# Nursery cabinet: twelve pull-out boxes under an open bookcase

**Who and why**
- Nursery classrooms need one tall unit. Children aged 3 to 6 fetch and return their own toys, and the teacher keeps books and games above.
- A child takes a box right out and carries it to a table.

**Boxes**
- Twelve, each taking A4 paper flat, at least 110 mm deep inside.
- 5 kg of contents; 2 kg at most when empty.
- Pull of 30 N at most; grips no higher than 900 mm.

**Bookcase**
- Two tiers for files 320 mm high and 290 mm deep.
- 25 kg spread evenly on each tier, with at most 4 mm of sag when first loaded.

**Size and fit**
- At most 1,000 wide, 460 deep and 1,850 mm high; at most 85 kg empty.
- Each half should later accept our existing pair of inset doors: each 420 x 749 x 18 mm, gaps of 2 to 4 mm. Their hinge plates use pairs of 5 mm holes, 32 mm apart.

**Safety and surroundings**
- It must not tip under a 200 N forward pull anywhere along the top front edge.
- It stands against a wall, where skirting may be 25 mm thick.
- Front edges, box rims and grips rounded to at least 1 mm.
- Heated rooms; floors are wet-mopped daily.
- EN 16121, non-domestic storage furniture.

**Installation**
- Two fitters with hand tools, in rooms with 2.7 m ceilings.

**Business**
- 500 a year. A middle-priced product: cost matters, but so does a long life.
- We are a contract-furniture maker with solid-wood, sheet, veneer, upholstery, spraying and light metal shops. Our suppliers cover glass, tube, mouldings, castings, laminates, timber and hardware.

---

## What the children and the books ask for

A full box weighs 5 kg plus its own weight, which I aim to keep near 1.5 kg. Each bookcase tier carries 25 kg, about 245 N, for years. The third load is a child pulling on the top. An empty cabinet of about 70 kg, with its front feet 160 mm ahead of its centre, tips at 690 x 160 / 1,644 = 67 N. It cannot meet 200 N unaided, so it must be held to the wall.

## Two storeys set by the doors

Two 420 mm doors with three 3 mm gaps need an opening 849 mm wide. Their 749 mm height needs 755 mm. With 18 mm boards, a 3 mm overhang and an 80 mm foot, two such openings make a cabinet 891 mm wide and 1,644 mm high.

One tall pair of sides would save a joint, but a single back would be about 1,540 mm tall. Dropped in from above, it would need 3.17 m of headroom. Built lying down, the carcass would have to be raised as a lump of some 55 kg. I stack two modules instead, with a shared middle panel. The upper back then needs 2.39 m.

The horizontal panels run over the ends of the sides, so weight passes down through board rather than through fittings.

## Three columns of four

Four columns would leave boxes about 200 mm wide outside and 180 mm inside, too narrow for A4. Two columns of six would leave 111 mm between shelves, too low for a box 110 mm deep inside. Three columns of four give 175.25 mm of clear height and room for boxes 270 mm wide and 153 mm high. There is 9.75 mm beside each box and 22.25 mm above.

Uprights between the columns would shorten the shelf spans, but would turn three shelves into nine and add two boards. I leave them out and let the boxes slide on plain shelves.

## Keeping long shelves straight

The boards are melamine-faced MDF, 18 mm thick. Held at its ends only, the upper shelf carries 284 N with its own weight. At E = 2,500 MPa its sag is 5 x 284 x 849³ / (384 x 2,500 x 167,900) = 5.4 mm, which fails. Using 25 mm board throughout would cure that, but would bring the cabinet to over 90 kg.

So the rear edges get help:

- A 60 mm high rail behind the upper shelf carries it on two extra supports. It also ties the upper sides together.
- The 4 mm lower back is screwed to each box shelf in three places. It holds up their rear edges, and they back it when a box is pushed home.
- The lower back also stands close under the middle panel, with 0.5 mm of play.

Each shelf presses down onto ribbed pegs, so a dragged box cannot pull it forward. Shelf fronts stop 186 mm ahead of the cabinet's centre, just behind an 18 mm door set flush with the sides.

## Joints that fit one way

The carcass closes with bought 15 mm cams and 8 mm dowels, which need only a screwdriver. Dowels stand 32 mm from the bolts at a side's foot and 64 mm at its head, so an inverted side finds no holes.

The middle panel takes bolts in both faces. Their holes are 12 mm deep in 18 mm board and would run into each other, so the two rows are offset by 16 mm. The backs are offset too: grooves 6 mm deep in line would leave 6 mm of board, while 10 mm apart they leave 12 mm.

## A box that survives children

The walls are 10 mm beech. An 8 mm dowel would leave 1 mm of wood on each side, so the corners are finger-jointed. Seven fingers give fourteen side-grain faces of about 10 x 10 mm, some 1,400 mm² of glue per corner. The grain runs round the box, so the walls swell together, and a 4 mm plywood bottom floats in grooves.

The grip hole is 113 x 40 mm under a 24 mm bar. Front and rear are alike, so either end can go in first. With a friction coefficient of 0.35, a full box needs (5 + 1.45) x 9.81 x 0.35 = 22 N.

There are no runners and no outward stop, because the box must come out. The price is that on a shelf it starts to tip after about 180 mm, and the child's hand must take the weight. A beech strip 10 mm high, screwed under each board above the boxes, catches the rear rim of a tipping box until the child lifts it level. The strip's rear face is 55 mm behind the shelf fronts. By sum it stops a box about 250 mm out, sloping by some 15 degrees, with the rim hooked about 7 mm behind it. A full box, its weight 83 mm ahead of the shelf's edge and its rim 63 mm behind, can then push up with 83 N. An empty shelf weighs 39 N, so the pegs' hold must be worked out. A level box passes 12.25 mm below the strip, less whatever the shelf above sags, at first and with age, which is still to be estimated. Ends 163 mm high would leave only 2.25 mm, and would jam as the shelf above sags with age. The strip's height and place have still to be tried with children.

## Holding the top to the wall

Two slotted angles of 4 mm steel lie on the top. They slide back up to 30 mm to reach over skirting, then are screwed to the wall and tightened. Under each slot is a row of holes, the front ones 7.5 mm apart, and the front screw goes into the foremost hole that shows. If the screws slip, the slot's end then stops the top within 8 mm; with a single front hole it could move 30 mm. All their screws stay in reach with the cabinet in place.

## Making 500 a year

- **Boards:** nested and routed from faced sheet, with the ends bored. Each banded edge is cut 2 mm short. Stopped grooves have R1.5 ends and run past the backs' square corners.
- **Edging:** one 18 x 2 mm ABS profile with R1.5 arrises, sawn to length and glued with hot melt. The long strips on the horizontal panels turn the corners at R2.
- **Box walls:** 24,000 a year justify cutting fingers in stacks. The joint has 0.1 mm of clearance for glue. Walls are rounded and lacquered. The strips that catch the boxes are of the same 10 mm beech.
- **Bought:** cams, bolts, dowels, shelf supports, glides, brackets, nails and screws.

## Order of assembly

1. In the shop, glue the boxes and the plinth, band the boards, nail on the glides and screw on the strips that catch the boxes.
2. Fix the bottom panel to the plinth, and lock the lower sides to it.
3. Drop in the lower back and lock on the middle panel.
4. Press in the three box shelves and screw the back to them.
5. Lock the upper sides to the rail and set this frame on the base.
6. Drop in the upper back, lock on the top, and press in the upper shelf.
7. Fit the wall brackets, then slide in the boxes.

## Check against the brief

- **Boxes:** met. Inside they are 250 x 330 mm, and 126 mm deep to the lower side rims, against 110. An empty one weighs about 1.45 kg, against 2. Contents of 5 kg stress the bottom by 49 x 250 / 8 / (330 x 4² / 6) = 1.7 MPa, far below plywood's strength.
- **Pull:** 22 N by sum while the shelf carries the box. Past half travel, where the hand bears the weight, it is to be tested.
- **Grip height:** met. The highest grip reaches 807 mm, against 900.
- **File space:** met. Each tier is 368 mm high and at least 347 mm deep, against 320 and 290.
- **Sag:** to be tested. I estimate 2.6 to 3.6 mm for the upper shelf, and less for the middle panel, which bears on the lower back. Kept fully loaded for years, the shelf's front edge may creep to 8 to 12 mm. Is that acceptable to you? If not, the front edge needs a stiffening strip.
- **Size:** met, at 891 x 415 x 1,679 mm over the wall brackets, or 445 mm deep with them slid right back, within 1,000 x 460 x 1,850 mm.
- **Mass:** met, at a little over 70 kg against 85: boards 50, backs 4, boxes 17, plus fittings.
- **Doors:** the openings give 3 mm gaps, so size is met. The sides have pairs of 5 mm holes 32 mm apart, but their places must be checked against your hinges. In the lower half, 9.75 mm beside a box is little room for a hinge, and an open door takes up about its own 18 mm, so use with boxes is not met. The boxes must be narrower and kept clear of the sides, by an amount to be worked out from the hinges; A4 leaves 40 mm to spare.
- **Tipping:** to be tested, above all towards the ends of the top. A central pull puts 100 N on each bracket, about 33 MPa where its 25 mm wide strip is bent. A pull at one end puts about 299 N on the nearer one: 299 x 22 / (25 x 4² / 6) = 99 MPa, well under the 235 MPa yield of common mild steel. Strip 2.5 mm thick would reach 253 MPa and might bend. The wall's plugs and screws, not yet chosen, must hold 299 N too. If the clamping screws slip, the top can move almost 8 mm before the slots stop it.
- **Skirting:** met, up to 30 mm.
- **Rounded edges:** met, at 1.5 mm on the front edging and 2 mm or more on box rims and grips. The inner lower edges of the box walls stay square.
- **Wet floors:** to be tested. The plinth stands on 5 mm glides, with ABS along its lower edges.
- **Heated rooms:** to be tested, for the finger joints and the glued edging in dry air.
- **Installation:** met for the cabinet itself, which needs 2.39 m of headroom and hand tools. The wall's plugs and screws are not included, and drilling for them may need a power drill. May your fitters bring one?
- **EN 16121:** to be tested, above all the 11 mm bolt threads in the panels.
- **Long life:** to be tested, above all the wear of boxes and shelves.
- **Cost:** not costed; a middle price must be shown before release.

The model that follows still has boxes that are too wide for use behind doors, and nothing to keep them clear of the sides. Please don't release the cabinet until the boxes are put right.

design.py (build123d, millimetres) builds the pieces and their assembly, and ends with product, the parts list, where each made piece names the folder of its shop programs. Its other words: bodies: what moves as one, the first standing still; joins: how the copies of a body hold; joints: a tree, each at 0 in the pose drawn; loose: taken away before the rest moves; stops: copies that meet at the end of a range; order: each copy with the way it comes from, and how far; show: about six seconds of the product at work; comes_out: pulls right out; carries: the load of its use; yearly: how many are made in a year; spec: the ratings, loads, sizes and flows of such a product.

FILE: design.py
"""Nursery cabinet: a base with twelve finger-jointed boxes, under an open bookcase."""
from math import sqrt

from build123d import *


# Carcass
WIDTH, DEPTH, HEIGHT = 891, 415, 1644
BOARD = 18
EDGING, EDGE_R = 2, 1.5       # ABS strip on every edge that shows or meets the floor, and its arrises
OVERHANG = 3                  # of the horizontal panels, all round
PLINTH_H, PLINTH_SETBACK = 75, 45
GLIDE_L, GLIDE_W, GLIDE_H = 52, 16, 5
GLIDE_X = 380
NAIL_D, NAIL_L, NAIL_HEAD, NAIL_SEAT = 1.6, 20, 4, 2.5
NAIL_X = (-16, 16)
SIDE_DEPTH = DEPTH - 2 * OVERHANG
OPENING_W = WIDTH - 2 * (OVERHANG + BOARD)
SIDE_X = (OPENING_W + BOARD) / 2
BASE_Z = GLIDE_H + PLINTH_H
OPENING_H = (HEIGHT - BASE_Z - 3 * BOARD) / 2
STOREY = OPENING_H + BOARD
ROW_PITCH = STOREY / 4
LOWER, UPPER, LEFT, RIGHT, FOOT, HEAD = 0, 1, -1, 1, -1, 1
MODULE_Z = [BASE_Z + BOARD + OPENING_H / 2 + m * STOREY for m in (LOWER, UPPER)]
DECK_W, DECK_D, SIDE_CORE = (size - 2 * EDGING for size in (WIDTH, DEPTH, SIDE_DEPTH))    # as cut, before edging

# Backs and rear rail
BACK_Y = {UPPER: 180, LOWER: 170}             # inner faces; the lower is set in, to part the middle panel's grooves
PANEL, GROOVE_W = 4, 4.4      # backs and box bottoms, and their grooves
GROOVE_DEPTH, GROOVE_R, PLAY = 6, 1.5, 0.5
GROOVE_Y = {m: y + GROOVE_W / 2 for m, y in BACK_Y.items()}
GROOVE_L = OPENING_W + 2 * (GROOVE_DEPTH + GROOVE_R)
BACK_W = OPENING_W + 2 * (GROOVE_DEPTH - PLAY)
BACK_H = OPENING_H + 2 * GROOVE_DEPTH - PLAY  # a back stands on the floor of its groove
NOTCH_W, NOTCH_H, NOTCH_R = 28, 6, 2.5        # open slot under the top; passes a wall strap where brackets have no headroom
NOTCH_FLOOR = GROOVE_DEPTH + OPENING_H - NOTCH_H
RAIL_H = 60
RAIL_CORE, RAIL_Y, RAIL_FACE = RAIL_H - 2 * EDGING, BACK_Y[UPPER] - BOARD / 2, BACK_Y[UPPER] - BOARD

# Cam fittings: the furniture standard of a 15 mm bore, 34 mm from the end, with an 8 mm bolt hole
CAM_BORE, CAM_BORE_DEPTH, CAM_END, BOLT_HOLE = 15, 13.5, 34, 8
CAM_OFFSET = 16               # keeps the bolts in the two faces of the middle panel apart
CAM_FRONT, CAM_REAR = -127, 114
CAM_Y = {UPPER: (CAM_FRONT, CAM_REAR), LOWER: (CAM_FRONT + CAM_OFFSET, CAM_REAR - CAM_OFFSET)}
CAM_H, CAM_RACE, CAM_THROW, CAM_SLOT = 13, 5, 1, 3.8
BOLT_THREAD, BOLT_THREAD_L, BOLT_PILOT = 6.3, 11, 5
BOLT_SHANK, BOLT_NECK, BOLT_HEAD = 7, 3.5, 6.5
SLIP = 0.1                    # play of a dowel, cam or finger

# Dowels
DOWEL_D, DOWEL_L, DOWEL_PITCH = 8, 35, 32
FACE_DEPTH, END_DEPTH = 12, 25
DOWEL_IN_FACE = FACE_DEPTH - 1
DOWEL_STEP = {FOOT: DOWEL_PITCH, HEAD: 2 * DOWEL_PITCH}       # from the cams; unequal, so that a side fits one way up only
DOWEL_Y = {(m, end): (front + step, rear - step) for m, (front, rear) in CAM_Y.items() for end, step in DOWEL_STEP.items()}
RAIL_DOWEL_Z = -DOWEL_PITCH / 2                               # under the rail's cam, which lies behind the shelf
DOWEL_PAIR = (-DOWEL_PITCH / 2, DOWEL_PITCH / 2)

# Shelves; supports take standard 5 mm holes, and hinge plates a pair of them, 32 apart
SYSTEM_D, SYSTEM_DEPTH, SYSTEM_PITCH = 5, 10, 32
HINGE_Y, HINGE_END = -152, 26
HINGE_Z = [way * (z + k * SYSTEM_PITCH) for way in (-1, 1)
           for z in (HINGE_END, OPENING_H / 2 - HINGE_END - SYSTEM_PITCH) for k in (0, 1)]
SHELF_L, SHELF_FRONT = OPENING_W - 2 * PLAY, -186
SHELF_REAR = {LOWER: BACK_Y[LOWER], UPPER: RAIL_FACE - PLAY}
SHELF_Z = [k * ROW_PITCH - BOARD / 2 for k in (-1, 0, 1)]     # undersides, from a module's middle
SUPPORT_Y = (-139, 113)
RAIL_SUPPORT_X = (-140, 140)                                  # the rail carries the upper shelf's rear edge
BACK_SCREW_X = (-280, 0, 280)                                 # the lower back carries the box shelves' rear edges
POCKET_W, SUPPORT_IN, PEG_H = 14, 16, 7                       # a shelf is pushed down on its supports' locking pegs
PEG_DEPTH = SYSTEM_D + PEG_H + 2 * PLAY                       # from the shelf's underside
SUPPORT_PIN = SYSTEM_D + 0.09                                 # pin and peg are ribbed, drawn plain

# Plinth frame
PLINTH_W = WIDTH - 2 * OVERHANG
PLINTH_FRONT_Y = -DEPTH / 2 + PLINTH_SETBACK + BOARD / 2      # middles of the rails
PLINTH_REAR_Y = (SIDE_DEPTH - BOARD) / 2
PLINTH_CORE, PLINTH_FRONT_L = PLINTH_H - EDGING, PLINTH_W - 2 * EDGING      # as cut, before edging
PLINTH_SIDE_L = PLINTH_REAR_Y - PLINTH_FRONT_Y - EDGING
PLINTH_Y = PLINTH_FRONT_Y + (BOARD + PLINTH_SIDE_L) / 2       # middle of a side
PLINTH_DOWEL_X, BRACKET_X = (-352, 0, 352), (-256, 256)

# Brackets and screws
BRACKET_L, BRACKET_W, BRACKET_T, BRACKET_HOLE = 30, 15, 2, 22             # tie the plinth to the bottom
SCREW_D, SCREW_L, BACK_SCREW_L, PILOT_D = 3.5, 15, 25, 2.5
PILOT_DEPTH, BACK_PILOT_DEPTH = SCREW_L - BRACKET_T + PLAY, BACK_SCREW_L - PANEL + PLAY

# Two wall brackets lie on the top and share a forward pull of 200 N
ANCHOR_X = (-224, 224)
ANCHOR_L, ANCHOR_H, ANCHOR_W, ANCHOR_T = 100, 35, 25, 4
ANCHOR_HOLES, SKIRTING = (40, 60, 67.5, 75, 82.5, 90), 30                         # from the rear edge; the thickest skirting that they reach over
WALL_SLOT_W, WALL_SLOT_L, WALL_SLOT_Z = 5.5, 16, 22           # takes a 5 mm wall screw
PAN_D, PAN_L, PAN_HEAD_H = 4, 17, 3
ANCHOR_PILOT_DEPTH = PAN_L - ANCHOR_T + PLAY

# Boxes
BOX_W, BOX_H, WALL = 270, 153, 10
BOX_SIDE_H = 143              # the sides are lower than the ends
BOX_L = 350
BOX_FRONT = -180
BOX_PITCH = (OPENING_W + BOX_W) / 4
BOX_EDGE_R, BOX_TOP_R, BOX_FOOT_R = 2, 5, 3
FINGER, FINGERS = 10, 7
NOTCH = FINGER + SLIP / 2     # in both walls of a corner
GRIP_H, GRIP_ARC, GRIP_R, GRIP_BAR = 40, 69, 8, 24
CATCH_L, CATCH_W, CATCH_H, CATCH_Y = 740, 20, 10, -141        # strips that catch the rear rim of a tipping box
CATCH_PILOT_DEPTH = BACK_SCREW_L - CATCH_H + PLAY
FLOOR_Z, FLOOR_GROOVE = 1.5 * FINGER, 4       # the groove hides behind the lowest finger
FLOOR_W, FLOOR_L = (size - 2 * (WALL - FLOOR_GROOVE + PLAY) for size in (BOX_W, BOX_L))
SIDE_GROOVE_L = BOX_L - 2 * (WALL - FLOOR_GROOVE - GROOVE_R)
END_NOTCHES = [(2 * k + 1.5) * FINGER for k in range(FINGERS)]
SIDE_NOTCHES = [(2 * k + 0.5) * FINGER for k in range(FINGERS + 1)]

# Hole patterns. Boards lie flat, from z = 0 up, with the inner face of an upright one on top.
BOLT_HOLES = {m: [(x, y) for x in (-SIDE_X, SIDE_X) for y in CAM_Y[m]] for m in (LOWER, UPPER)}
DOWEL_HOLES = {joint: [(x, y) for x in (-SIDE_X, SIDE_X) for y in ys] for joint, ys in DOWEL_Y.items()}
PLINTH_DOWELS = [(x, y) for y in (PLINTH_FRONT_Y, PLINTH_REAR_Y) for x in PLINTH_DOWEL_X]
PLINTH_PILOTS = [(x, y + way * (BOARD / 2 + BRACKET_HOLE))
                 for y, way in ((PLINTH_FRONT_Y, 1), (PLINTH_REAR_Y, -1)) for x in BRACKET_X]
ANCHOR_PILOTS = [(x, DEPTH / 2 - hole) for x in ANCHOR_X for hole in ANCHOR_HOLES]
# The front screw takes the foremost hole that shows in the slot; drawn for a wall without skirting
ANCHOR_SCREWS = [(x, DEPTH / 2 - hole) for x in ANCHOR_X for hole in (ANCHOR_HOLES[0], ANCHOR_HOLES[-1])]
CATCH_PILOTS = [(x, CATCH_Y) for x in BACK_SCREW_X]
RAIL_PILOTS = [(x, PLINTH_CORE / 2 - BRACKET_HOLE) for x in BRACKET_X]
FRONT_DOWELS = [(x, y) for x in (-SIDE_X, SIDE_X) for y in DOWEL_PAIR]
CORNER_DOWELS = [(PLINTH_REAR_Y - PLINTH_Y, y) for y in DOWEL_PAIR]
RAIL_NAILS = [end * GLIDE_X + x for end in (-1, 1) for x in NAIL_X]
RAIL_CAMS = [(end * (OPENING_W / 2 - CAM_END), 0) for end in (-1, 1)]
RAIL_SUPPORTS = [(x, SHELF_Z[1] + SYSTEM_D / 2) for x in RAIL_SUPPORT_X]
BACK_HOLES = [(x, GROOVE_DEPTH + (OPENING_H + BOARD) / 2 + z) for z in SHELF_Z for x in BACK_SCREW_X]

# Where a shelf's supports leave the sides and the rail, and the way that they point
SEATS = {LOWER: [(hand * OPENING_W / 2, y, -hand, 0) for hand in (LEFT, RIGHT) for y in SUPPORT_Y]}
SEATS[UPPER] = SEATS[LOWER] + [(x, RAIL_FACE, 0, -1) for x in RAIL_SUPPORT_X]
PEG_HOLES = {m: [(x + u * SUPPORT_IN, y + v * SUPPORT_IN) for x, y, u, v in seats] for m, seats in SEATS.items()}

ON_FLOOR = (Align.CENTER, Align.CENTER, Align.MIN)
HANGING = (Align.CENTER, Align.CENTER, Align.MAX)
TOP_FACE, UNDERSIDE = (BOARD, 1), (0, -1)


def at(origin, z_dir, x_dir=None):
    return Plane(origin, x_dir=x_dir, z_dir=z_dir).location


def cam_holes(module):
    return [(end * (OPENING_H / 2 - CAM_END), y) for end in (-1, 1) for y in CAM_Y[module]]


def system_holes(hand):
    """A side's x runs up on the right and down on the left."""
    return ([(z, HINGE_Y) for z in sorted(HINGE_Z)]
            + [(hand * (z + SYSTEM_D / 2), y) for y in SUPPORT_Y for z in SHELF_Z])


def bore(points, out, d, depth):
    """Blind holes from points on a face that looks along out."""
    with Locations(*[at(point, out) for point in points]):
        Cylinder(d / 2, depth, align=HANGING, mode=Mode.SUBTRACT)


def bore_face(points, face, d, depth):
    z, out = face
    bore([(x, y, z) for x, y in points], (0, 0, out), d, depth)


def bore_ends(length, ys, d, depth, ends=(-1, 1)):
    for end in ends:
        bore([(end * length / 2, y, BOARD / 2) for y in ys], (end, 0, 0), d, depth)


def bore_plinth_edge():
    bore([(x, PLINTH_CORE / 2, BOARD / 2) for x in PLINTH_DOWEL_X], (0, 1, 0), DOWEL_D, END_DEPTH)


def deck(joints):
    """A horizontal panel; joints names the module, and which end of it, that meets each face."""
    with BuildPart() as panel:
        Box(DECK_W, DECK_D, BOARD, align=ON_FLOOR)
        for (z, out), (module, end) in joints.items():
            with BuildSketch(Plane.XY.offset(z)), Locations((0, GROOVE_Y[module])):
                RectangleRounded(GROOVE_L, GROOVE_W, GROOVE_R)
            extrude(amount=-out * GROOVE_DEPTH, mode=Mode.SUBTRACT)
            bore_face(BOLT_HOLES[module], (z, out), BOLT_PILOT, FACE_DEPTH)
            bore_face(DOWEL_HOLES[module, end], (z, out), DOWEL_D, FACE_DEPTH)
    return panel.part


def make_bottom_panel():
    with BuildPart() as panel:
        add(deck({TOP_FACE: (LOWER, FOOT)}))
        bore_face(PLINTH_DOWELS, UNDERSIDE, DOWEL_D, FACE_DEPTH)
        bore_face(PLINTH_PILOTS, UNDERSIDE, PILOT_D, PILOT_DEPTH)
    return panel.part


def make_middle_panel():
    with BuildPart() as panel:
        add(deck({UNDERSIDE: (LOWER, HEAD), TOP_FACE: (UPPER, FOOT)}))
        bore_face(CATCH_PILOTS, UNDERSIDE, PILOT_D, CATCH_PILOT_DEPTH)
    return panel.part


def make_top_panel():
    with BuildPart() as panel:
        add(deck({UNDERSIDE: (UPPER, HEAD)}))
        bore_face(ANCHOR_PILOTS, TOP_FACE, PILOT_D, ANCHOR_PILOT_DEPTH)
    return panel.part


def carcass_side(module, hand):
    with BuildPart() as side:
        Box(OPENING_H, SIDE_CORE, BOARD, align=ON_FLOOR)
        with Locations((0, GROOVE_Y[module], BOARD)):
            Box(OPENING_H, GROOVE_W, GROOVE_DEPTH, align=HANGING, mode=Mode.SUBTRACT)
        bore_face(cam_holes(module), TOP_FACE, CAM_BORE, CAM_BORE_DEPTH)
        bore_face(system_holes(hand), TOP_FACE, SYSTEM_D, SYSTEM_DEPTH)
        bore_ends(OPENING_H, CAM_Y[module], BOLT_HOLE, CAM_END)
        for end in (FOOT, HEAD):
            bore_ends(OPENING_H, DOWEL_Y[module, end], DOWEL_D, END_DEPTH, ends=[hand * end])
        if module == UPPER:
            bore_face([(0, RAIL_Y)], TOP_FACE, BOLT_PILOT, FACE_DEPTH)
            bore_face([(hand * RAIL_DOWEL_Z, RAIL_Y)], TOP_FACE, DOWEL_D, FACE_DEPTH)
    return side.part


def make_lower_left_side():
    return carcass_side(LOWER, LEFT)


def make_lower_right_side():
    return carcass_side(LOWER, RIGHT)


def make_upper_left_side():
    return carcass_side(UPPER, LEFT)


def make_upper_right_side():
    return carcass_side(UPPER, RIGHT)


def shelf_board(module):
    with BuildPart() as shelf:
        with Locations((0, SHELF_FRONT + EDGING)):
            Box(SHELF_L, SHELF_REAR[module] - SHELF_FRONT - EDGING, BOARD, align=(Align.CENTER, Align.MIN, Align.MIN))
        # The supports lie flush in pockets
        with BuildSketch(), Locations(*[at((x, y, 0), (0, 0, 1), (u, v, 0)) for x, y, u, v in SEATS[module]]):
            SlotCenterToCenter(2 * SUPPORT_IN, POCKET_W)
        extrude(amount=SYSTEM_D, mode=Mode.SUBTRACT)
        bore_face(PEG_HOLES[module], UNDERSIDE, SYSTEM_D, PEG_DEPTH)
    return shelf.part


def make_lower_shelf():
    with BuildPart() as shelf:
        add(shelf_board(LOWER))
        bore([(x, SHELF_REAR[LOWER], BOARD / 2) for x in BACK_SCREW_X], (0, 1, 0), PILOT_D, BACK_PILOT_DEPTH)
        bore_face(CATCH_PILOTS, UNDERSIDE, PILOT_D, CATCH_PILOT_DEPTH)
    return shelf.part


def make_upper_shelf():
    return shelf_board(UPPER)


def make_rear_rail():
    with BuildPart() as rail:
        Box(OPENING_W, RAIL_CORE, BOARD, align=ON_FLOOR)
        bore_face(RAIL_CAMS, TOP_FACE, CAM_BORE, CAM_BORE_DEPTH)
        bore_face(RAIL_SUPPORTS, TOP_FACE, SYSTEM_D, SYSTEM_DEPTH)
        bore_ends(OPENING_W, [0], BOLT_HOLE, CAM_END)
        bore_ends(OPENING_W, [RAIL_DOWEL_Z], DOWEL_D, END_DEPTH)
    return rail.part


def make_back():
    with BuildPart() as back:
        with BuildSketch():
            Rectangle(BACK_W, BACK_H, align=(Align.CENTER, Align.MIN))
            with Locations((0, BACK_H)):
                RectangleRounded(NOTCH_W, 2 * (BACK_H - NOTCH_FLOOR), NOTCH_R, mode=Mode.SUBTRACT)
        extrude(amount=PANEL)
    return back.part


def make_lower_back():
    """Screwed to the three shelves, which so take the knock of a box that is pushed home."""
    with BuildPart() as back:
        Box(BACK_W, BACK_H, PANEL, align=(Align.CENTER, Align.MIN, Align.MIN))
        countersink(BACK_SEATS, PANEL)
    return back.part


def make_plinth_front():
    with BuildPart() as rail:
        Box(PLINTH_FRONT_L, PLINTH_CORE, BOARD, align=ON_FLOOR)
        bore_face(FRONT_DOWELS, TOP_FACE, DOWEL_D, FACE_DEPTH)
        bore_face(RAIL_PILOTS, TOP_FACE, PILOT_D, PILOT_DEPTH)
        bore_plinth_edge()
    return rail.part


def make_plinth_rear():
    with BuildPart() as rail:
        Box(OPENING_W, PLINTH_CORE, BOARD, align=ON_FLOOR)
        bore_ends(OPENING_W, DOWEL_PAIR, DOWEL_D, END_DEPTH)
        bore_face(RAIL_PILOTS, TOP_FACE, PILOT_D, PILOT_DEPTH)
        bore_plinth_edge()
    return rail.part


def make_plinth_side():
    with BuildPart() as rail:
        Box(PLINTH_SIDE_L, PLINTH_CORE, BOARD, align=ON_FLOOR)
        bore_ends(PLINTH_SIDE_L, DOWEL_PAIR, DOWEL_D, END_DEPTH, ends=[-1])
        bore_face(CORNER_DOWELS, TOP_FACE, DOWEL_D, FACE_DEPTH)
    return rail.part


def edging(length, nail_holes=()):
    """A length of the one edging profile, glue face down."""
    with BuildPart() as strip:
        Box(length, BOARD, EDGING, align=ON_FLOOR)
        fillet(strip.edges().filter_by(Axis.X).group_by(Axis.Z)[-1], EDGE_R)
        if nail_holes:
            bore_face([(x, 0) for x in nail_holes], (EDGING, 1), NAIL_D + SLIP, EDGING)
    return strip.part


def make_long_edging():
    """Rounds the panel's corners: its section, arrises and all, turns a quarter and runs flush into the end strips."""
    with BuildPart() as strip:
        add(edging(DECK_W))
        for end, section in zip((-1, 1), strip.faces().filter_by(Axis.X).sort_by(Axis.X)):
            revolve(section, Axis((end * DECK_W / 2, 0, 0), (0, end, 0)), 90)
    return strip.part


def make_end_edging():
    return edging(DECK_D)


def make_side_edging():
    return edging(OPENING_H)


def make_shelf_edging():
    return edging(SHELF_L)


def make_rail_edging():
    return edging(OPENING_W)


def make_corner_edging():
    return edging(PLINTH_H)


def make_front_floor_edging():
    return edging(PLINTH_FRONT_L, RAIL_NAILS)


def make_rear_floor_edging():
    return edging(OPENING_W, RAIL_NAILS)


def make_side_floor_edging():
    return edging(PLINTH_SIDE_L, NAIL_X)


def cut_fingers(length, notches):
    with Locations(*[(end * (length - WALL) / 2, y) for end in (-1, 1) for y in notches]):
        Box(WALL, NOTCH, WALL, align=ON_FLOOR, mode=Mode.SUBTRACT)


def make_box_end():
    """Front and rear are alike, so that a box goes in either way round."""
    with BuildPart() as end:
        with BuildSketch() as outline:
            Rectangle(BOX_W, BOX_H, align=(Align.CENTER, Align.MIN))
            fillet(outline.vertices().group_by(Axis.Y)[-1], BOX_TOP_R)
            fillet(outline.vertices().group_by(Axis.Y)[0], BOX_FOOT_R)
        extrude(amount=WALL)
        with BuildSketch(Plane.XY.shift_origin((0, BOX_H - GRIP_BAR))) as grip:
            with Locations((0, GRIP_ARC - GRIP_H)):
                Circle(GRIP_ARC)
            Rectangle(BOX_W, BOX_H, align=(Align.CENTER, Align.MIN), mode=Mode.SUBTRACT)
            fillet(grip.vertices().group_by(Axis.Y)[-1], GRIP_R)
        extrude(amount=WALL, mode=Mode.SUBTRACT)
        fillet(end.faces().sort_by(Axis.Z)[0].edges(), BOX_EDGE_R)
        cut_fingers(BOX_W, END_NOTCHES)
        inside = end.faces().sort_by(Axis.Z)[-1]
        rim = inside.outer_wire().edges().sort_by(Axis.Y)[-5:]
        fillet(rim + inside.inner_wires()[0].edges(), BOX_EDGE_R)
        with Locations((0, FLOOR_Z, WALL)):
            Box(BOX_W, GROOVE_W, FLOOR_GROOVE, align=HANGING, mode=Mode.SUBTRACT)
    return end.part


def make_box_side():
    with BuildPart() as side:
        Box(BOX_L, BOX_SIDE_H, WALL, align=(Align.CENTER, Align.MIN, Align.MIN))
        fillet(side.edges().group_by(Axis.Z)[0] + side.edges().group_by(Axis.Z)[-1].sort_by(Axis.Y)[-1:], BOX_EDGE_R)
        cut_fingers(BOX_L, SIDE_NOTCHES)
        with BuildSketch(Plane.XY.offset(WALL)), Locations((0, FLOOR_Z)):
            RectangleRounded(SIDE_GROOVE_L, GROOVE_W, GROOVE_R)
        extrude(amount=-FLOOR_GROOVE, mode=Mode.SUBTRACT)
    return side.part


def make_box_bottom():
    with BuildPart() as bottom:
        Box(FLOOR_W, FLOOR_L, PANEL, align=ON_FLOOR)
    return bottom.part

def make_catch_strip():
    """Drawn with the face that meets the board at z = 0."""
    with BuildPart() as strip:
        Box(CATCH_L, CATCH_W, CATCH_H, align=ON_FLOOR)
        fillet(strip.edges().group_by(Axis.Z)[-1], BOX_EDGE_R)
        countersink(CATCH_SEATS, CATCH_H)
    return strip.part


def make_cam():
    """Locked, with the bolt coming from +x; its mouth faces the bolt after half a turn."""
    with BuildPart() as cam:
        Cylinder((CAM_BORE - SLIP) / 2, CAM_H, align=HANGING)
        with Locations((-CAM_THROW, 0, (BOLT_SHANK - BOARD) / 2)):      # eccentric race and mouth
            Cylinder(CAM_RACE, CAM_H, align=HANGING, mode=Mode.SUBTRACT)
            Box(CAM_BORE, BOLT_SHANK, CAM_H, align=(Align.MAX, Align.CENTER, Align.MAX), mode=Mode.SUBTRACT)
        with Locations((0, BOLT_SHANK / 2, -BOARD / 2)):                # slot for the bolt's neck
            Box(CAM_BORE, CAM_BORE, CAM_SLOT, align=(Align.CENTER, Align.MAX, Align.CENTER), mode=Mode.SUBTRACT)
        for angle in (0, 90):                                           # cross recess
            Box(7, 1.6, 3.5, rotation=(0, 0, angle), align=HANGING, mode=Mode.SUBTRACT)
    return cam.part


def make_cam_bolt():
    head_z = CAM_END - (CAM_RACE - CAM_THROW - sqrt(BOLT_HEAD**2 - CAM_SLOT**2) / 2)    # on the cam's lips
    with BuildPart() as bolt:
        Cylinder(BOLT_THREAD / 2, BOLT_THREAD_L, align=HANGING)
        Cylinder(BOLT_SHANK / 2, CAM_END - CAM_BORE / 2 - PLAY, align=ON_FLOOR)
        Cylinder(BOLT_NECK / 2, head_z, align=ON_FLOOR)
        with Locations((0, 0, head_z)):
            Sphere(BOLT_HEAD / 2)
            with Locations((0, 0, BOLT_HEAD / 2)):                      # screwdriver slot
                Box(BOLT_HEAD, 1, 1.2, align=HANGING, mode=Mode.SUBTRACT)
    return bolt.part


def make_dowel():
    with BuildPart() as dowel:
        with Locations((0, 0, -DOWEL_IN_FACE)):
            Cylinder((DOWEL_D - SLIP) / 2, DOWEL_L, align=ON_FLOOR)
        chamfer(dowel.edges().filter_by(GeomType.CIRCLE), 1)
    return dowel.part

# Where the screw heads sit, in each piece's own frame
BRACKET_SEATS = [at((0, BRACKET_HOLE, -BRACKET_T), (0, 0, -1)), at((0, BRACKET_T, -BRACKET_HOLE), (0, 1, 0))]
BACK_SEATS = [at((x, y, 0), (0, 0, -1)) for x, y in BACK_HOLES]
CATCH_SEATS = [at((x, 0, CATCH_H), (0, 0, 1)) for x in BACK_SCREW_X]


def countersink(seats, thickness):
    with Locations(*seats):
        CounterSinkHole((SCREW_D + PLAY) / 2, SCREW_D, thickness + PLAY, 90)


def make_shelf_support():
    """The pin points to -x from the side's face, the peg up into the shelf."""
    with BuildPart() as support:
        with BuildSketch():
            SlotCenterToCenter(2 * SUPPORT_IN, POCKET_W - 2 * PLAY)
            split(bisect_by=Plane.YZ)
        extrude(amount=SYSTEM_D / 2, both=True)
        with BuildSketch(Plane.YZ):
            Circle(SUPPORT_PIN / 2)
        extrude(amount=1 - SYSTEM_DEPTH)
        with Locations((SUPPORT_IN, 0, SYSTEM_D / 2)):
            Cylinder(SUPPORT_PIN / 2, PEG_H, align=ON_FLOOR)
        chamfer(support.faces().sort_by(Axis.X)[0].edges() + support.faces().sort_by(Axis.Z)[-1].edges(), PLAY)
    return support.part


def make_glide():
    with BuildPart() as glide:
        with BuildSketch():
            RectangleRounded(GLIDE_L, GLIDE_W, 3)
        extrude(amount=GLIDE_H)
        fillet(glide.edges().group_by(Axis.Z)[0], 2)
        with Locations(*[at((x, 0, 0), (0, 0, -1)) for x in NAIL_X]):
            CounterBoreHole((NAIL_D + SLIP) / 2, (NAIL_HEAD + PLAY) / 2, NAIL_SEAT)
    return glide.part


def make_nail():
    with BuildPart() as nail:
        Cylinder(NAIL_HEAD / 2, NAIL_D / 2, align=HANGING)
        Cylinder(NAIL_D / 2, NAIL_L - 2 * NAIL_D, align=ON_FLOOR)
        with Locations((0, 0, NAIL_L - 2 * NAIL_D)):
            Cone(NAIL_D / 2, 0.1, 2 * NAIL_D, align=ON_FLOOR)
    return nail.part


def angle(length, height, width, thickness):
    """A bent strip with one leg toward +y and the other hanging down."""
    with BuildPart() as strip:
        with BuildSketch(Plane.YZ) as section:
            Rectangle(length, height, align=(Align.MIN, Align.MAX))
            with Locations((thickness, -thickness)):
                Rectangle(length, height, align=(Align.MIN, Align.MAX), mode=Mode.SUBTRACT)
            fillet(section.vertices().sort_by_distance((0, 0))[1], thickness)
            fillet(section.vertices().sort_by_distance((0, 0))[0], 2 * thickness)
        extrude(amount=width / 2, both=True)
    return strip.part


def make_plinth_bracket():
    with BuildPart() as bracket:
        add(angle(BRACKET_L, BRACKET_L, BRACKET_W, BRACKET_T))
        countersink(BRACKET_SEATS, BRACKET_T)
    return bracket.part


def make_wall_bracket():
    """With the cabinet in place it is slid back to the wall, screwed to it over the top, and then screwed tight."""
    near, far = ANCHOR_HOLES[0], ANCHOR_HOLES[1] + SKIRTING
    with BuildPart() as bracket:
        add(angle(ANCHOR_L, ANCHOR_H, ANCHOR_W, ANCHOR_T))
        with BuildSketch(), Locations((0, (near + far) / 2)):
            SlotCenterToCenter(far - near, PAN_D + PLAY, rotation=90)
        extrude(amount=-ANCHOR_T, mode=Mode.SUBTRACT)
        with BuildSketch(Plane.XZ), Locations((0, -WALL_SLOT_Z)):
            SlotOverall(WALL_SLOT_L, WALL_SLOT_W, rotation=90)
        extrude(amount=-ANCHOR_T, mode=Mode.SUBTRACT)
    return bracket.part


def wood_screw(d, length, cone):
    """Shank and point; cone is the height of a countersunk head, if it has one."""
    r = d / 2
    with BuildPart() as screw:
        with BuildSketch(Plane.XZ):
            neck = [(r, -cone), (r + cone, 0)] if cone else [(r, 0)]
            Polygon((0, 0), (0, -length), (0.15, -length), (r, 1.2 * d - length), *neck, align=None)
        revolve(axis=Axis.Z)
    return screw.part


def make_screw():
    return wood_screw(SCREW_D, SCREW_L, SCREW_D / 2)


def make_back_screw():
    return wood_screw(SCREW_D, BACK_SCREW_L, SCREW_D / 2)


def make_pan_screw():
    with BuildPart() as screw:
        add(wood_screw(PAN_D, PAN_L, 0))
        Cylinder(PAN_D, PAN_HEAD_H, align=ON_FLOOR)
        fillet(screw.edges().sort_by(Axis.Z)[-1], PAN_HEAD_H / 2)
        with Locations((0, 0, PAN_HEAD_H)):
            for turn in (0, 90):                                        # cross recess
                Box(PAN_D, 1, 2, rotation=(0, 0, turn), align=HANGING, mode=Mode.SUBTRACT)
    return screw.part


def names(piece, first, count):
    return [f"{piece}-{first + k}" for k in range(count)]


PX, NX, PY, NY, PZ, NZ = (1, 0, 0), (-1, 0, 0), (0, 1, 0), (0, -1, 0), (0, 0, 1), (0, 0, -1)
HANDS = (LEFT, RIGHT)
PLINTH_Z = BASE_Z - PLINTH_CORE / 2
DECKS = {name: BASE_Z + k * STOREY for k, name in enumerate(("Bottom panel-1", "Middle panel-1", "Top panel-1"))}
SIDES = {(LOWER, LEFT): "Lower left side-1", (LOWER, RIGHT): "Lower right side-1",
         (UPPER, LEFT): "Upper left side-1", (UPPER, RIGHT): "Upper right side-1"}
PLINTH_SIDES = dict(zip(HANDS, names("Plinth side", 1, 2)))
PLINTH_RAILS = {PLINTH_FRONT_Y: "Plinth front-1", PLINTH_REAR_Y: "Plinth rear-1"}

# The ends of the sides, from the floor up: module, end, hand, which of two fittings. The rail's fittings come last.
JOINTS = [(m, end, hand, k) for m in (LOWER, UPPER) for end in (FOOT, HEAD) for hand in HANDS for k in (0, 1)]
CAMS = ([((hand * OPENING_W / 2, CAM_Y[m][k], MODULE_Z[m] + end * (OPENING_H / 2 - CAM_END)), (-hand, 0, 0), (0, 0, end))
         for m, end, hand, k in JOINTS]
        + [((x, RAIL_FACE, MODULE_Z[UPPER]), NY, (hand, 0, 0)) for hand, (x, _) in zip(HANDS, RAIL_CAMS)])
BOLTS = ([((hand * SIDE_X, CAM_Y[m][k], MODULE_Z[m] + end * OPENING_H / 2), (0, 0, -end)) for m, end, hand, k in JOINTS]
         + [((hand * OPENING_W / 2, RAIL_Y, MODULE_Z[UPPER]), (-hand, 0, 0)) for hand in HANDS])

# Place, the way into the deep hole, and what each is glued to; where cams or brackets hold, one end stays dry
DOWELS = (
    [((hand * SIDE_X, DOWEL_Y[m, end][k], MODULE_Z[m] + end * OPENING_H / 2), (0, 0, -end), [SIDES[m, hand]])
     for m, end, hand, k in JOINTS]
    + [((hand * OPENING_W / 2, RAIL_Y, MODULE_Z[UPPER] + RAIL_DOWEL_Z), (-hand, 0, 0), ["Rear rail-1"]) for hand in HANDS]
    + [((hand * OPENING_W / 2, PLINTH_REAR_Y, PLINTH_Z + z), (-hand, 0, 0), ["Plinth rear-1", PLINTH_SIDES[hand]])
       for hand in HANDS for z in DOWEL_PAIR]
    + [((hand * SIDE_X, PLINTH_FRONT_Y + BOARD / 2, PLINTH_Z + z), PY, [PLINTH_SIDES[hand], "Plinth front-1"])
       for hand in HANDS for z in DOWEL_PAIR]
    + [((x, y, BASE_Z), NZ, [PLINTH_RAILS[y]]) for x, y in PLINTH_DOWELS])

SHELVES = {**{name: (LOWER, MODULE_Z[LOWER] + z) for name, z in zip(names("Lower shelf", 1, 3), SHELF_Z)},
           "Upper shelf-1": (UPPER, MODULE_Z[UPPER] + SHELF_Z[1])}
# Place, the board that takes the pin, and the shelf that takes the peg
SUPPORTS = [(at((x, y, z + SYSTEM_D / 2), PZ, (u, v, 0)), SIDES[m, -u] if u else "Rear rail-1", shelf)
            for shelf, (m, z) in SHELVES.items() for x, y, u, v in SEATS[m]]

# Each strip's board, the middle of the edge that it covers, the way that edge looks, and the way that it runs
FLOOR_EDGE, CORNER_Z = GLIDE_H + EDGING, GLIDE_H + PLINTH_H / 2
STRIPS = {
    "Long edging": [(deck, (0, way * DECK_D / 2, z + BOARD / 2), (0, way, 0), PX) for deck, z in DECKS.items() for way in (-1, 1)],
    "End edging": [(deck, (way * DECK_W / 2, 0, z + BOARD / 2), (way, 0, 0), PY) for deck, z in DECKS.items() for way in (-1, 1)],
    "Side edging": [(side, (hand * SIDE_X, way * SIDE_CORE / 2, MODULE_Z[m]), (0, way, 0), PZ)
                    for (m, hand), side in SIDES.items() for way in (-1, 1)],
    "Shelf edging": [(shelf, (0, SHELF_FRONT + EDGING, z + BOARD / 2), NY, PX) for shelf, (_, z) in SHELVES.items()],
    "Rail edging": [("Rear rail-1", (0, RAIL_Y, MODULE_Z[UPPER] + way * RAIL_CORE / 2), (0, 0, way), PX) for way in (-1, 1)],
    "Front floor edging": [("Plinth front-1", (0, PLINTH_FRONT_Y, FLOOR_EDGE), NZ, PX)],
    "Rear floor edging": [("Plinth rear-1", (0, PLINTH_REAR_Y, FLOOR_EDGE), NZ, PX)],
    "Side floor edging": [(side, (hand * SIDE_X, PLINTH_Y, FLOOR_EDGE), NZ, PY) for hand, side in PLINTH_SIDES.items()],
    "Corner edging": [("Plinth front-1", (hand * PLINTH_FRONT_L / 2, PLINTH_FRONT_Y, CORNER_Z), (hand, 0, 0), PZ) for hand in HANDS]
                     + [(side, (hand * SIDE_X, PLINTH_Y + PLINTH_SIDE_L / 2, CORNER_Z), PY, PZ) for hand, side in PLINTH_SIDES.items()],
}
GLIDES = ([Pos(hand * GLIDE_X, y) for y in PLINTH_RAILS for hand in HANDS]
          + [Pos(hand * SIDE_X, PLINTH_Y) * Rot(Z=90) for hand in HANDS])
BRACKETS = ([Pos(x, PLINTH_FRONT_Y + BOARD / 2, BASE_Z) for x in BRACKET_X]
            + [Pos(x, PLINTH_REAR_Y - BOARD / 2, BASE_Z) * Rot(Z=180) for x in BRACKET_X])
SCREWS = [place * seat for seat in BRACKET_SEATS for place in BRACKETS]
BACKS = {m: Pos(0, y + PANEL, MODULE_Z[m] - OPENING_H / 2 - GROOVE_DEPTH) * Rot(X=90) for m, y in BACK_Y.items()}
# The boards above the boxes, and the places of the strips under them
CATCHES = {board: at((0, CATCH_Y, z), NZ, PX) for board, z in
           [*[(shelf, z) for shelf, (m, z) in SHELVES.items() if m == LOWER], ("Middle panel-1", DECKS["Middle panel-1"])]}
BACK_SCREWS = ([BACKS[LOWER] * seat for seat in BACK_SEATS]
               + [place * seat for place in CATCHES.values() for seat in CATCH_SEATS])
BOXES = [Pos(column * BOX_PITCH, BOX_FRONT + BOX_L / 2, BASE_Z + BOARD + row * ROW_PITCH)
         for row in range(4) for column in (-1, 0, 1)]
UPRIGHT = Rot(Z=180) * Rot(X=90)      # stands a flat board up, inner face toward +y


def side_place(module, hand):
    return at((hand * PLINTH_W / 2, 0, MODULE_Z[module]), (-hand, 0, 0), (0, 0, hand))


def strips(name, piece):
    return [at(*place) * piece for _, *place in STRIPS[name]]


if __name__ == "__main__":
    lower_shelf, plinth_side = make_lower_shelf(), make_plinth_side()
    box_end, box_side, box_bottom = make_box_end(), make_box_side(), make_box_bottom()
    catch_strip = make_catch_strip()
    cam, bolt, dowel, support = make_cam(), make_cam_bolt(), make_dowel(), make_shelf_support()
    glide, nail, bracket, screw = make_glide(), make_nail(), make_plinth_bracket(), make_screw()
    anchor, pan_screw, back_screw = make_wall_bracket(), make_pan_screw(), make_back_screw()
    assembly = Compound(children=[
        Pos(Z=DECKS["Bottom panel-1"]) * make_bottom_panel(),  # Bottom panel-1
        Pos(Z=DECKS["Middle panel-1"]) * make_middle_panel(),  # Middle panel-1
        Pos(Z=DECKS["Top panel-1"]) * make_top_panel(),  # Top panel-1
        side_place(LOWER, LEFT) * make_lower_left_side(),  # Lower left side-1
        side_place(LOWER, RIGHT) * make_lower_right_side(),  # Lower right side-1
        side_place(UPPER, LEFT) * make_upper_left_side(),  # Upper left side-1
        side_place(UPPER, RIGHT) * make_upper_right_side(),  # Upper right side-1
        *[Pos(Z=z) * lower_shelf for m, z in SHELVES.values() if m == LOWER],  # Lower shelf
        Pos(Z=SHELVES["Upper shelf-1"][1]) * make_upper_shelf(),  # Upper shelf-1
        Pos(0, BACK_Y[UPPER], MODULE_Z[UPPER]) * Rot(X=90) * make_rear_rail(),  # Rear rail-1
        BACKS[UPPER] * make_back(),  # Back-1
        BACKS[LOWER] * make_lower_back(),  # Lower back-1
        Pos(0, PLINTH_FRONT_Y - BOARD / 2, PLINTH_Z) * UPRIGHT * make_plinth_front(),  # Plinth front-1
        Pos(0, PLINTH_REAR_Y + BOARD / 2, PLINTH_Z) * Rot(X=90) * make_plinth_rear(),  # Plinth rear-1
        *[at((hand * PLINTH_W / 2, PLINTH_Y, PLINTH_Z), (-hand, 0, 0), PY) * plinth_side for hand in HANDS],  # Plinth side
        *strips("Long edging", make_long_edging()),  # Long edging
        *strips("End edging", make_end_edging()),  # End edging
        *strips("Side edging", make_side_edging()),  # Side edging
        *strips("Shelf edging", make_shelf_edging()),  # Shelf edging
        *strips("Rail edging", make_rail_edging()),  # Rail edging
        *strips("Front floor edging", make_front_floor_edging()),  # Front floor edging
        *strips("Rear floor edging", make_rear_floor_edging()),  # Rear floor edging
        *strips("Side floor edging", make_side_floor_edging()),  # Side floor edging
        *strips("Corner edging", make_corner_edging()),  # Corner edging
        *[place * catch_strip for place in CATCHES.values()],  # Catch strip
        *[box * Rot(Z=turn) * Pos(Y=-BOX_L / 2) * UPRIGHT * box_end for box in BOXES for turn in (0, 180)],  # Box end
        *[box * Rot(Z=turn) * Pos(Y=-BOX_W / 2) * UPRIGHT * box_side for box in BOXES for turn in (-90, 90)],  # Box side
        *[box * Pos(Z=FLOOR_Z - GROOVE_W / 2) * box_bottom for box in BOXES],  # Box bottom
        *[at(*place) * cam for place in CAMS],  # Cam
        *[at(*place) * bolt for place in BOLTS],  # Cam bolt
        *[at(place, way) * dowel for place, way, _ in DOWELS],  # Dowel
        *[place * support for place, _, _ in SUPPORTS],  # Shelf support
        *[place * glide for place in GLIDES],  # Glide
        *[place * Pos(x, 0, NAIL_SEAT) * nail for place in GLIDES for x in NAIL_X],  # Nail
        *[place * bracket for place in BRACKETS],  # Plinth bracket
        *[place * screw for place in SCREWS],  # Screw
        *[place * back_screw for place in BACK_SCREWS],  # Back screw
        *[Pos(x, DEPTH / 2, HEIGHT) * Rot(X=180) * anchor for x in ANCHOR_X],  # Wall bracket
        *[Pos(x, y, HEIGHT + ANCHOR_T) * pan_screw for x, y in ANCHOR_SCREWS],  # Pan screw
    ])

EDGES = [(f"{name}-{k + 1}", board, out) for name, rows in STRIPS.items() for k, (board, _, out, _) in enumerate(rows)]
BOX_NAMES = [f"box {k + 1}" for k in range(len(BOXES))]
BOX_COPIES = {box: names("Box end", 2 * k + 1, 2) + names("Box side", 2 * k + 1, 2) + [f"Box bottom-{k + 1}"]
              for k, box in enumerate(BOX_NAMES)}
BOX_HOME = BOX_FRONT + BOX_L - BACK_Y[LOWER]  # pushed in against the back
BOX_OUT = BOX_FRONT + BOX_L + DEPTH / 2       # clear of the cabinet


def put(copies, way, travel=40):
    return {"put": [copies] if isinstance(copies, str) else copies, "from": way, "travel": travel}


def lock_cams(first, count=4):
    return [{**put(f"Cam-{k + 1}", CAMS[k][1]), "turn": {"at": CAMS[k][0], "axis": CAMS[k][1], "angle": 180}}
            for k in range(first - 1, first - 1 + count)]


def side_dowels(first):
    return [put(names("Dowel", first, 2), NZ), put(names("Dowel", first + 4, 2), PZ)]


def group(name, first, steps, way, travel=60):
    return [{"group": name, "steps": [{"put": [first]}, *steps]}, put("@" + name, way, travel)]


def edged(board, *steps):
    """A board with its edging, and the fittings that it takes on the bench."""
    return {"group": board, "steps": [{"put": [board]}, *[put(strip, out) for strip, on, out in EDGES if on == board], *steps]}


def catch(board):
    """The strip under a board above the boxes, and its screws."""
    if board not in CATCHES:
        return []
    k, count = list(CATCHES).index(board), len(CATCH_SEATS)
    return [put(f"Catch strip-{k + 1}", NZ), put(names("Back screw", len(BACK_SEATS) + k * count + 1, count), NZ)]


def fit_shelf(shelf, first, ways):
    return [*[put(names("Shelf support", first + 2 * k, 2), way) for k, way in enumerate(ways)],
            edged(shelf, *catch(shelf)), {"put": ["@" + shelf], "path": [[0, 0, BOARD], [0, -DEPTH, 0]]}]

ORDER = [
    edged("Plinth rear-1", put(names("Dowel", 19, 2), NX), put(names("Dowel", 21, 2), PX)), {"put": ["@Plinth rear-1"]},
    edged("Plinth side-1", put(names("Dowel", 23, 2), NY)), put("@Plinth side-1", NX),
    edged("Plinth side-2", put(names("Dowel", 25, 2), NY)), put("@Plinth side-2", PX),
    edged("Plinth front-1"), put("@Plinth front-1", NY),
    put(names("Glide", 1, 6), NZ), put(names("Nail", 1, 12), NZ), put(names("Dowel", 27, 6), PZ),
    edged("Bottom panel-1", put(names("Cam bolt", 1, 4), PZ)), put("@Bottom panel-1", PZ),
    put(names("Plinth bracket", 1, 4), NZ, 90),
    put(names("Screw", 1, 4), NZ), put(names("Screw", 5, 2), PY), put(names("Screw", 7, 2), NY),
    edged(SIDES[LOWER, LEFT], *side_dowels(1)), put("@" + SIDES[LOWER, LEFT], PZ),
    edged(SIDES[LOWER, RIGHT], *side_dowels(3)), put("@" + SIDES[LOWER, RIGHT], PZ),
    *lock_cams(1), put("Lower back-1", PZ, STOREY),
    edged("Middle panel-1", put(names("Cam bolt", 5, 4), NZ), put(names("Cam bolt", 9, 4), PZ),
          *catch("Middle panel-1")), put("@Middle panel-1", PZ),
    *lock_cams(5),
    *[step for k, shelf in enumerate(names("Lower shelf", 1, 3)) for step in fit_shelf(shelf, 4 * k + 1, (PX, NX))],
    put(names("Back screw", 1, len(BACK_HOLES)), PY),
    # The upper sides are locked to the rail and then to the base; the back drops into their grooves, and the top shuts it in
    edged("Rear rail-1", put("Dowel-17", NX), put("Dowel-18", PX)),
    edged(SIDES[UPPER, LEFT], *side_dowels(9), put("Cam bolt-17", PX)),
    edged(SIDES[UPPER, RIGHT], *side_dowels(11), put("Cam bolt-18", NX)),
    *group("bookcase", "@Rear rail-1", [
        put("@" + SIDES[UPPER, LEFT], NX), put("@" + SIDES[UPPER, RIGHT], PX), *lock_cams(17, 2)], PZ),
    *lock_cams(9), put("Back-1", PZ, STOREY),
    edged("Top panel-1", put(names("Cam bolt", 13, 4), NZ)), put("@Top panel-1", PZ),
    *lock_cams(13), *fit_shelf("Upper shelf-1", 13, (PX, NX, NY)),
    put(names("Wall bracket", 1, 2), PZ), put(names("Pan screw", 1, 4), PZ),
    *[step for box, (front, rear, left, right, bottom) in BOX_COPIES.items() for step in group(
        box, left, [put(rear, PY), put(bottom, PX, BOX_W), put(front, NY), put(right, PX)], NY, DEPTH)],
]

BOARD_PIECES = ["Bottom panel", "Middle panel", "Top panel", "Lower left side", "Lower right side", "Upper left side",
                "Upper right side", "Lower shelf", "Upper shelf", "Rear rail", "Back", "Lower back",
                "Plinth front", "Plinth rear", "Plinth side"]

product = {
    "name": "Nursery cabinet with twelve wooden boxes",
    "yearly": 500,
    "pieces": {
        **{name: {"folder": name.lower().replace(" ", "_"), "material": "MDF", "finish": "#f0cda9 maple"} for name in BOARD_PIECES},
        **{name: {"folder": name.lower().replace(" ", "_"), "material": "ABS", "finish": "#edc59c maple"} for name in STRIPS},
        "Box end": {"folder": "box_end", "material": "beech", "finish": "#f2bf8c beech"},
        "Box side": {"folder": "box_side", "material": "beech", "finish": "#e9b07c beech"},
        "Box bottom": {"folder": "box_bottom", "material": "plywood", "finish": "beech"},
        "Catch strip": {"folder": "catch_strip", "material": "beech", "finish": "#e9b07c beech"},
        "Cam": {"bought": "cam lock housing 15 x 13 for 18 mm board", "material": "zinc", "finish": "zinc steel"},
        "Cam bolt": {"bought": "cam lock bolt 7 x 34 with Euro thread", "material": "steel", "finish": "zinc steel",
                     "threads": [{"male": True, "d": BOLT_THREAD, "pitch": -2, "from": [0, 0, 0], "to": [0, 0, -BOLT_THREAD_L]}]},
        "Dowel": {"bought": "fluted beech dowel 8 x 35", "material": "beech", "finish": "beech"},      # drawn plain
        "Shelf support": {"bought": "locking shelf support, ribbed 5 mm pin and peg", "material": "zinc", "finish": "zinc steel"},
        "Glide": {"bought": "furniture glide 52 x 16 x 5", "material": "HDPE", "finish": "black plastic"},
        "Nail": {"bought": "wire nail 1.6 x 20", "material": "steel", "finish": "zinc steel"},
        "Plinth bracket": {"bought": "angle bracket 30 x 30 x 15 x 2", "material": "steel", "finish": "zinc steel"},
        # It must be anchored in use; the wall, its plugs and their screws are left out
        "Wall bracket": {"bought": "slotted angle bracket 100 x 35 x 25 x 4", "material": "steel", "finish": "white paint"},
        "Pan screw": {"bought": f"pan head chipboard screw {PAN_D} x {PAN_L}", "material": "steel", "finish": "zinc steel",
                      "threads": [{"male": True, "d": PAN_D, "pitch": -1.8, "from": [0, 0, 0], "to": [0, 0, -PAN_L]}]},
        "Screw": {"bought": f"WOOD {SCREW_D}x{SCREW_L}"},
        "Back screw": {"bought": f"WOOD {SCREW_D}x{BACK_SCREW_L}"},
    },
    "bodies": {"cabinet": ["Bottom panel-1"], **BOX_COPIES},
    "joins": [
        *[[f"Dowel-{k + 1}", piece, "glue"] for k, (_, _, pieces) in enumerate(DOWELS) for piece in pieces],
        *[[strip, board, "glue"] for strip, board, _ in EDGES],
        *[[f"Shelf support-{k + 1}", board, "press"] for k, (_, *boards) in enumerate(SUPPORTS) for board in boards],
        *[[end, side, "glue"] for box in BOX_COPIES.values() for end in box[:2] for side in box[2:4]],
    ],
    "joints": [{"name": box, "type": "slide", "on": "cabinet", "moves": box, "at": list(place.position), "axis": NY,
                "range": [BOX_HOME, BOX_OUT], "comes_out": True, "loose": True} for box, place in zip(BOX_NAMES, BOXES)],
    "stops": [{"joint": box, "at": BOX_HOME, "between": [copies[1], "Lower back-1"]} for box, copies in BOX_COPIES.items()],
    "order": ORDER,
    "show": [{"move": {"box 11": 210}, "seconds": 1.2},
             {"move": {"box 7": 160, "box 6": 160}, "seconds": 1.2},
             {"move": {"box 11": 0, "box 2": 160}, "seconds": 1.2},
             {"move": {"box 7": 0, "box 6": 0}, "seconds": 1.2},
             {"move": {"box 2": 0}, "seconds": 1.2}],

    "carries": [{"on": ["Upper shelf-1"], "newtons": 250}, {"on": ["Middle panel-1"], "newtons": 250},
                *[{"on": [copies[4]], "newtons": 50} for copies in BOX_COPIES.values()]],
    "spec": {"size": [WIDTH, DEPTH, HEIGHT + ANCHOR_H], "grams": 70000},      # over the wall brackets
}
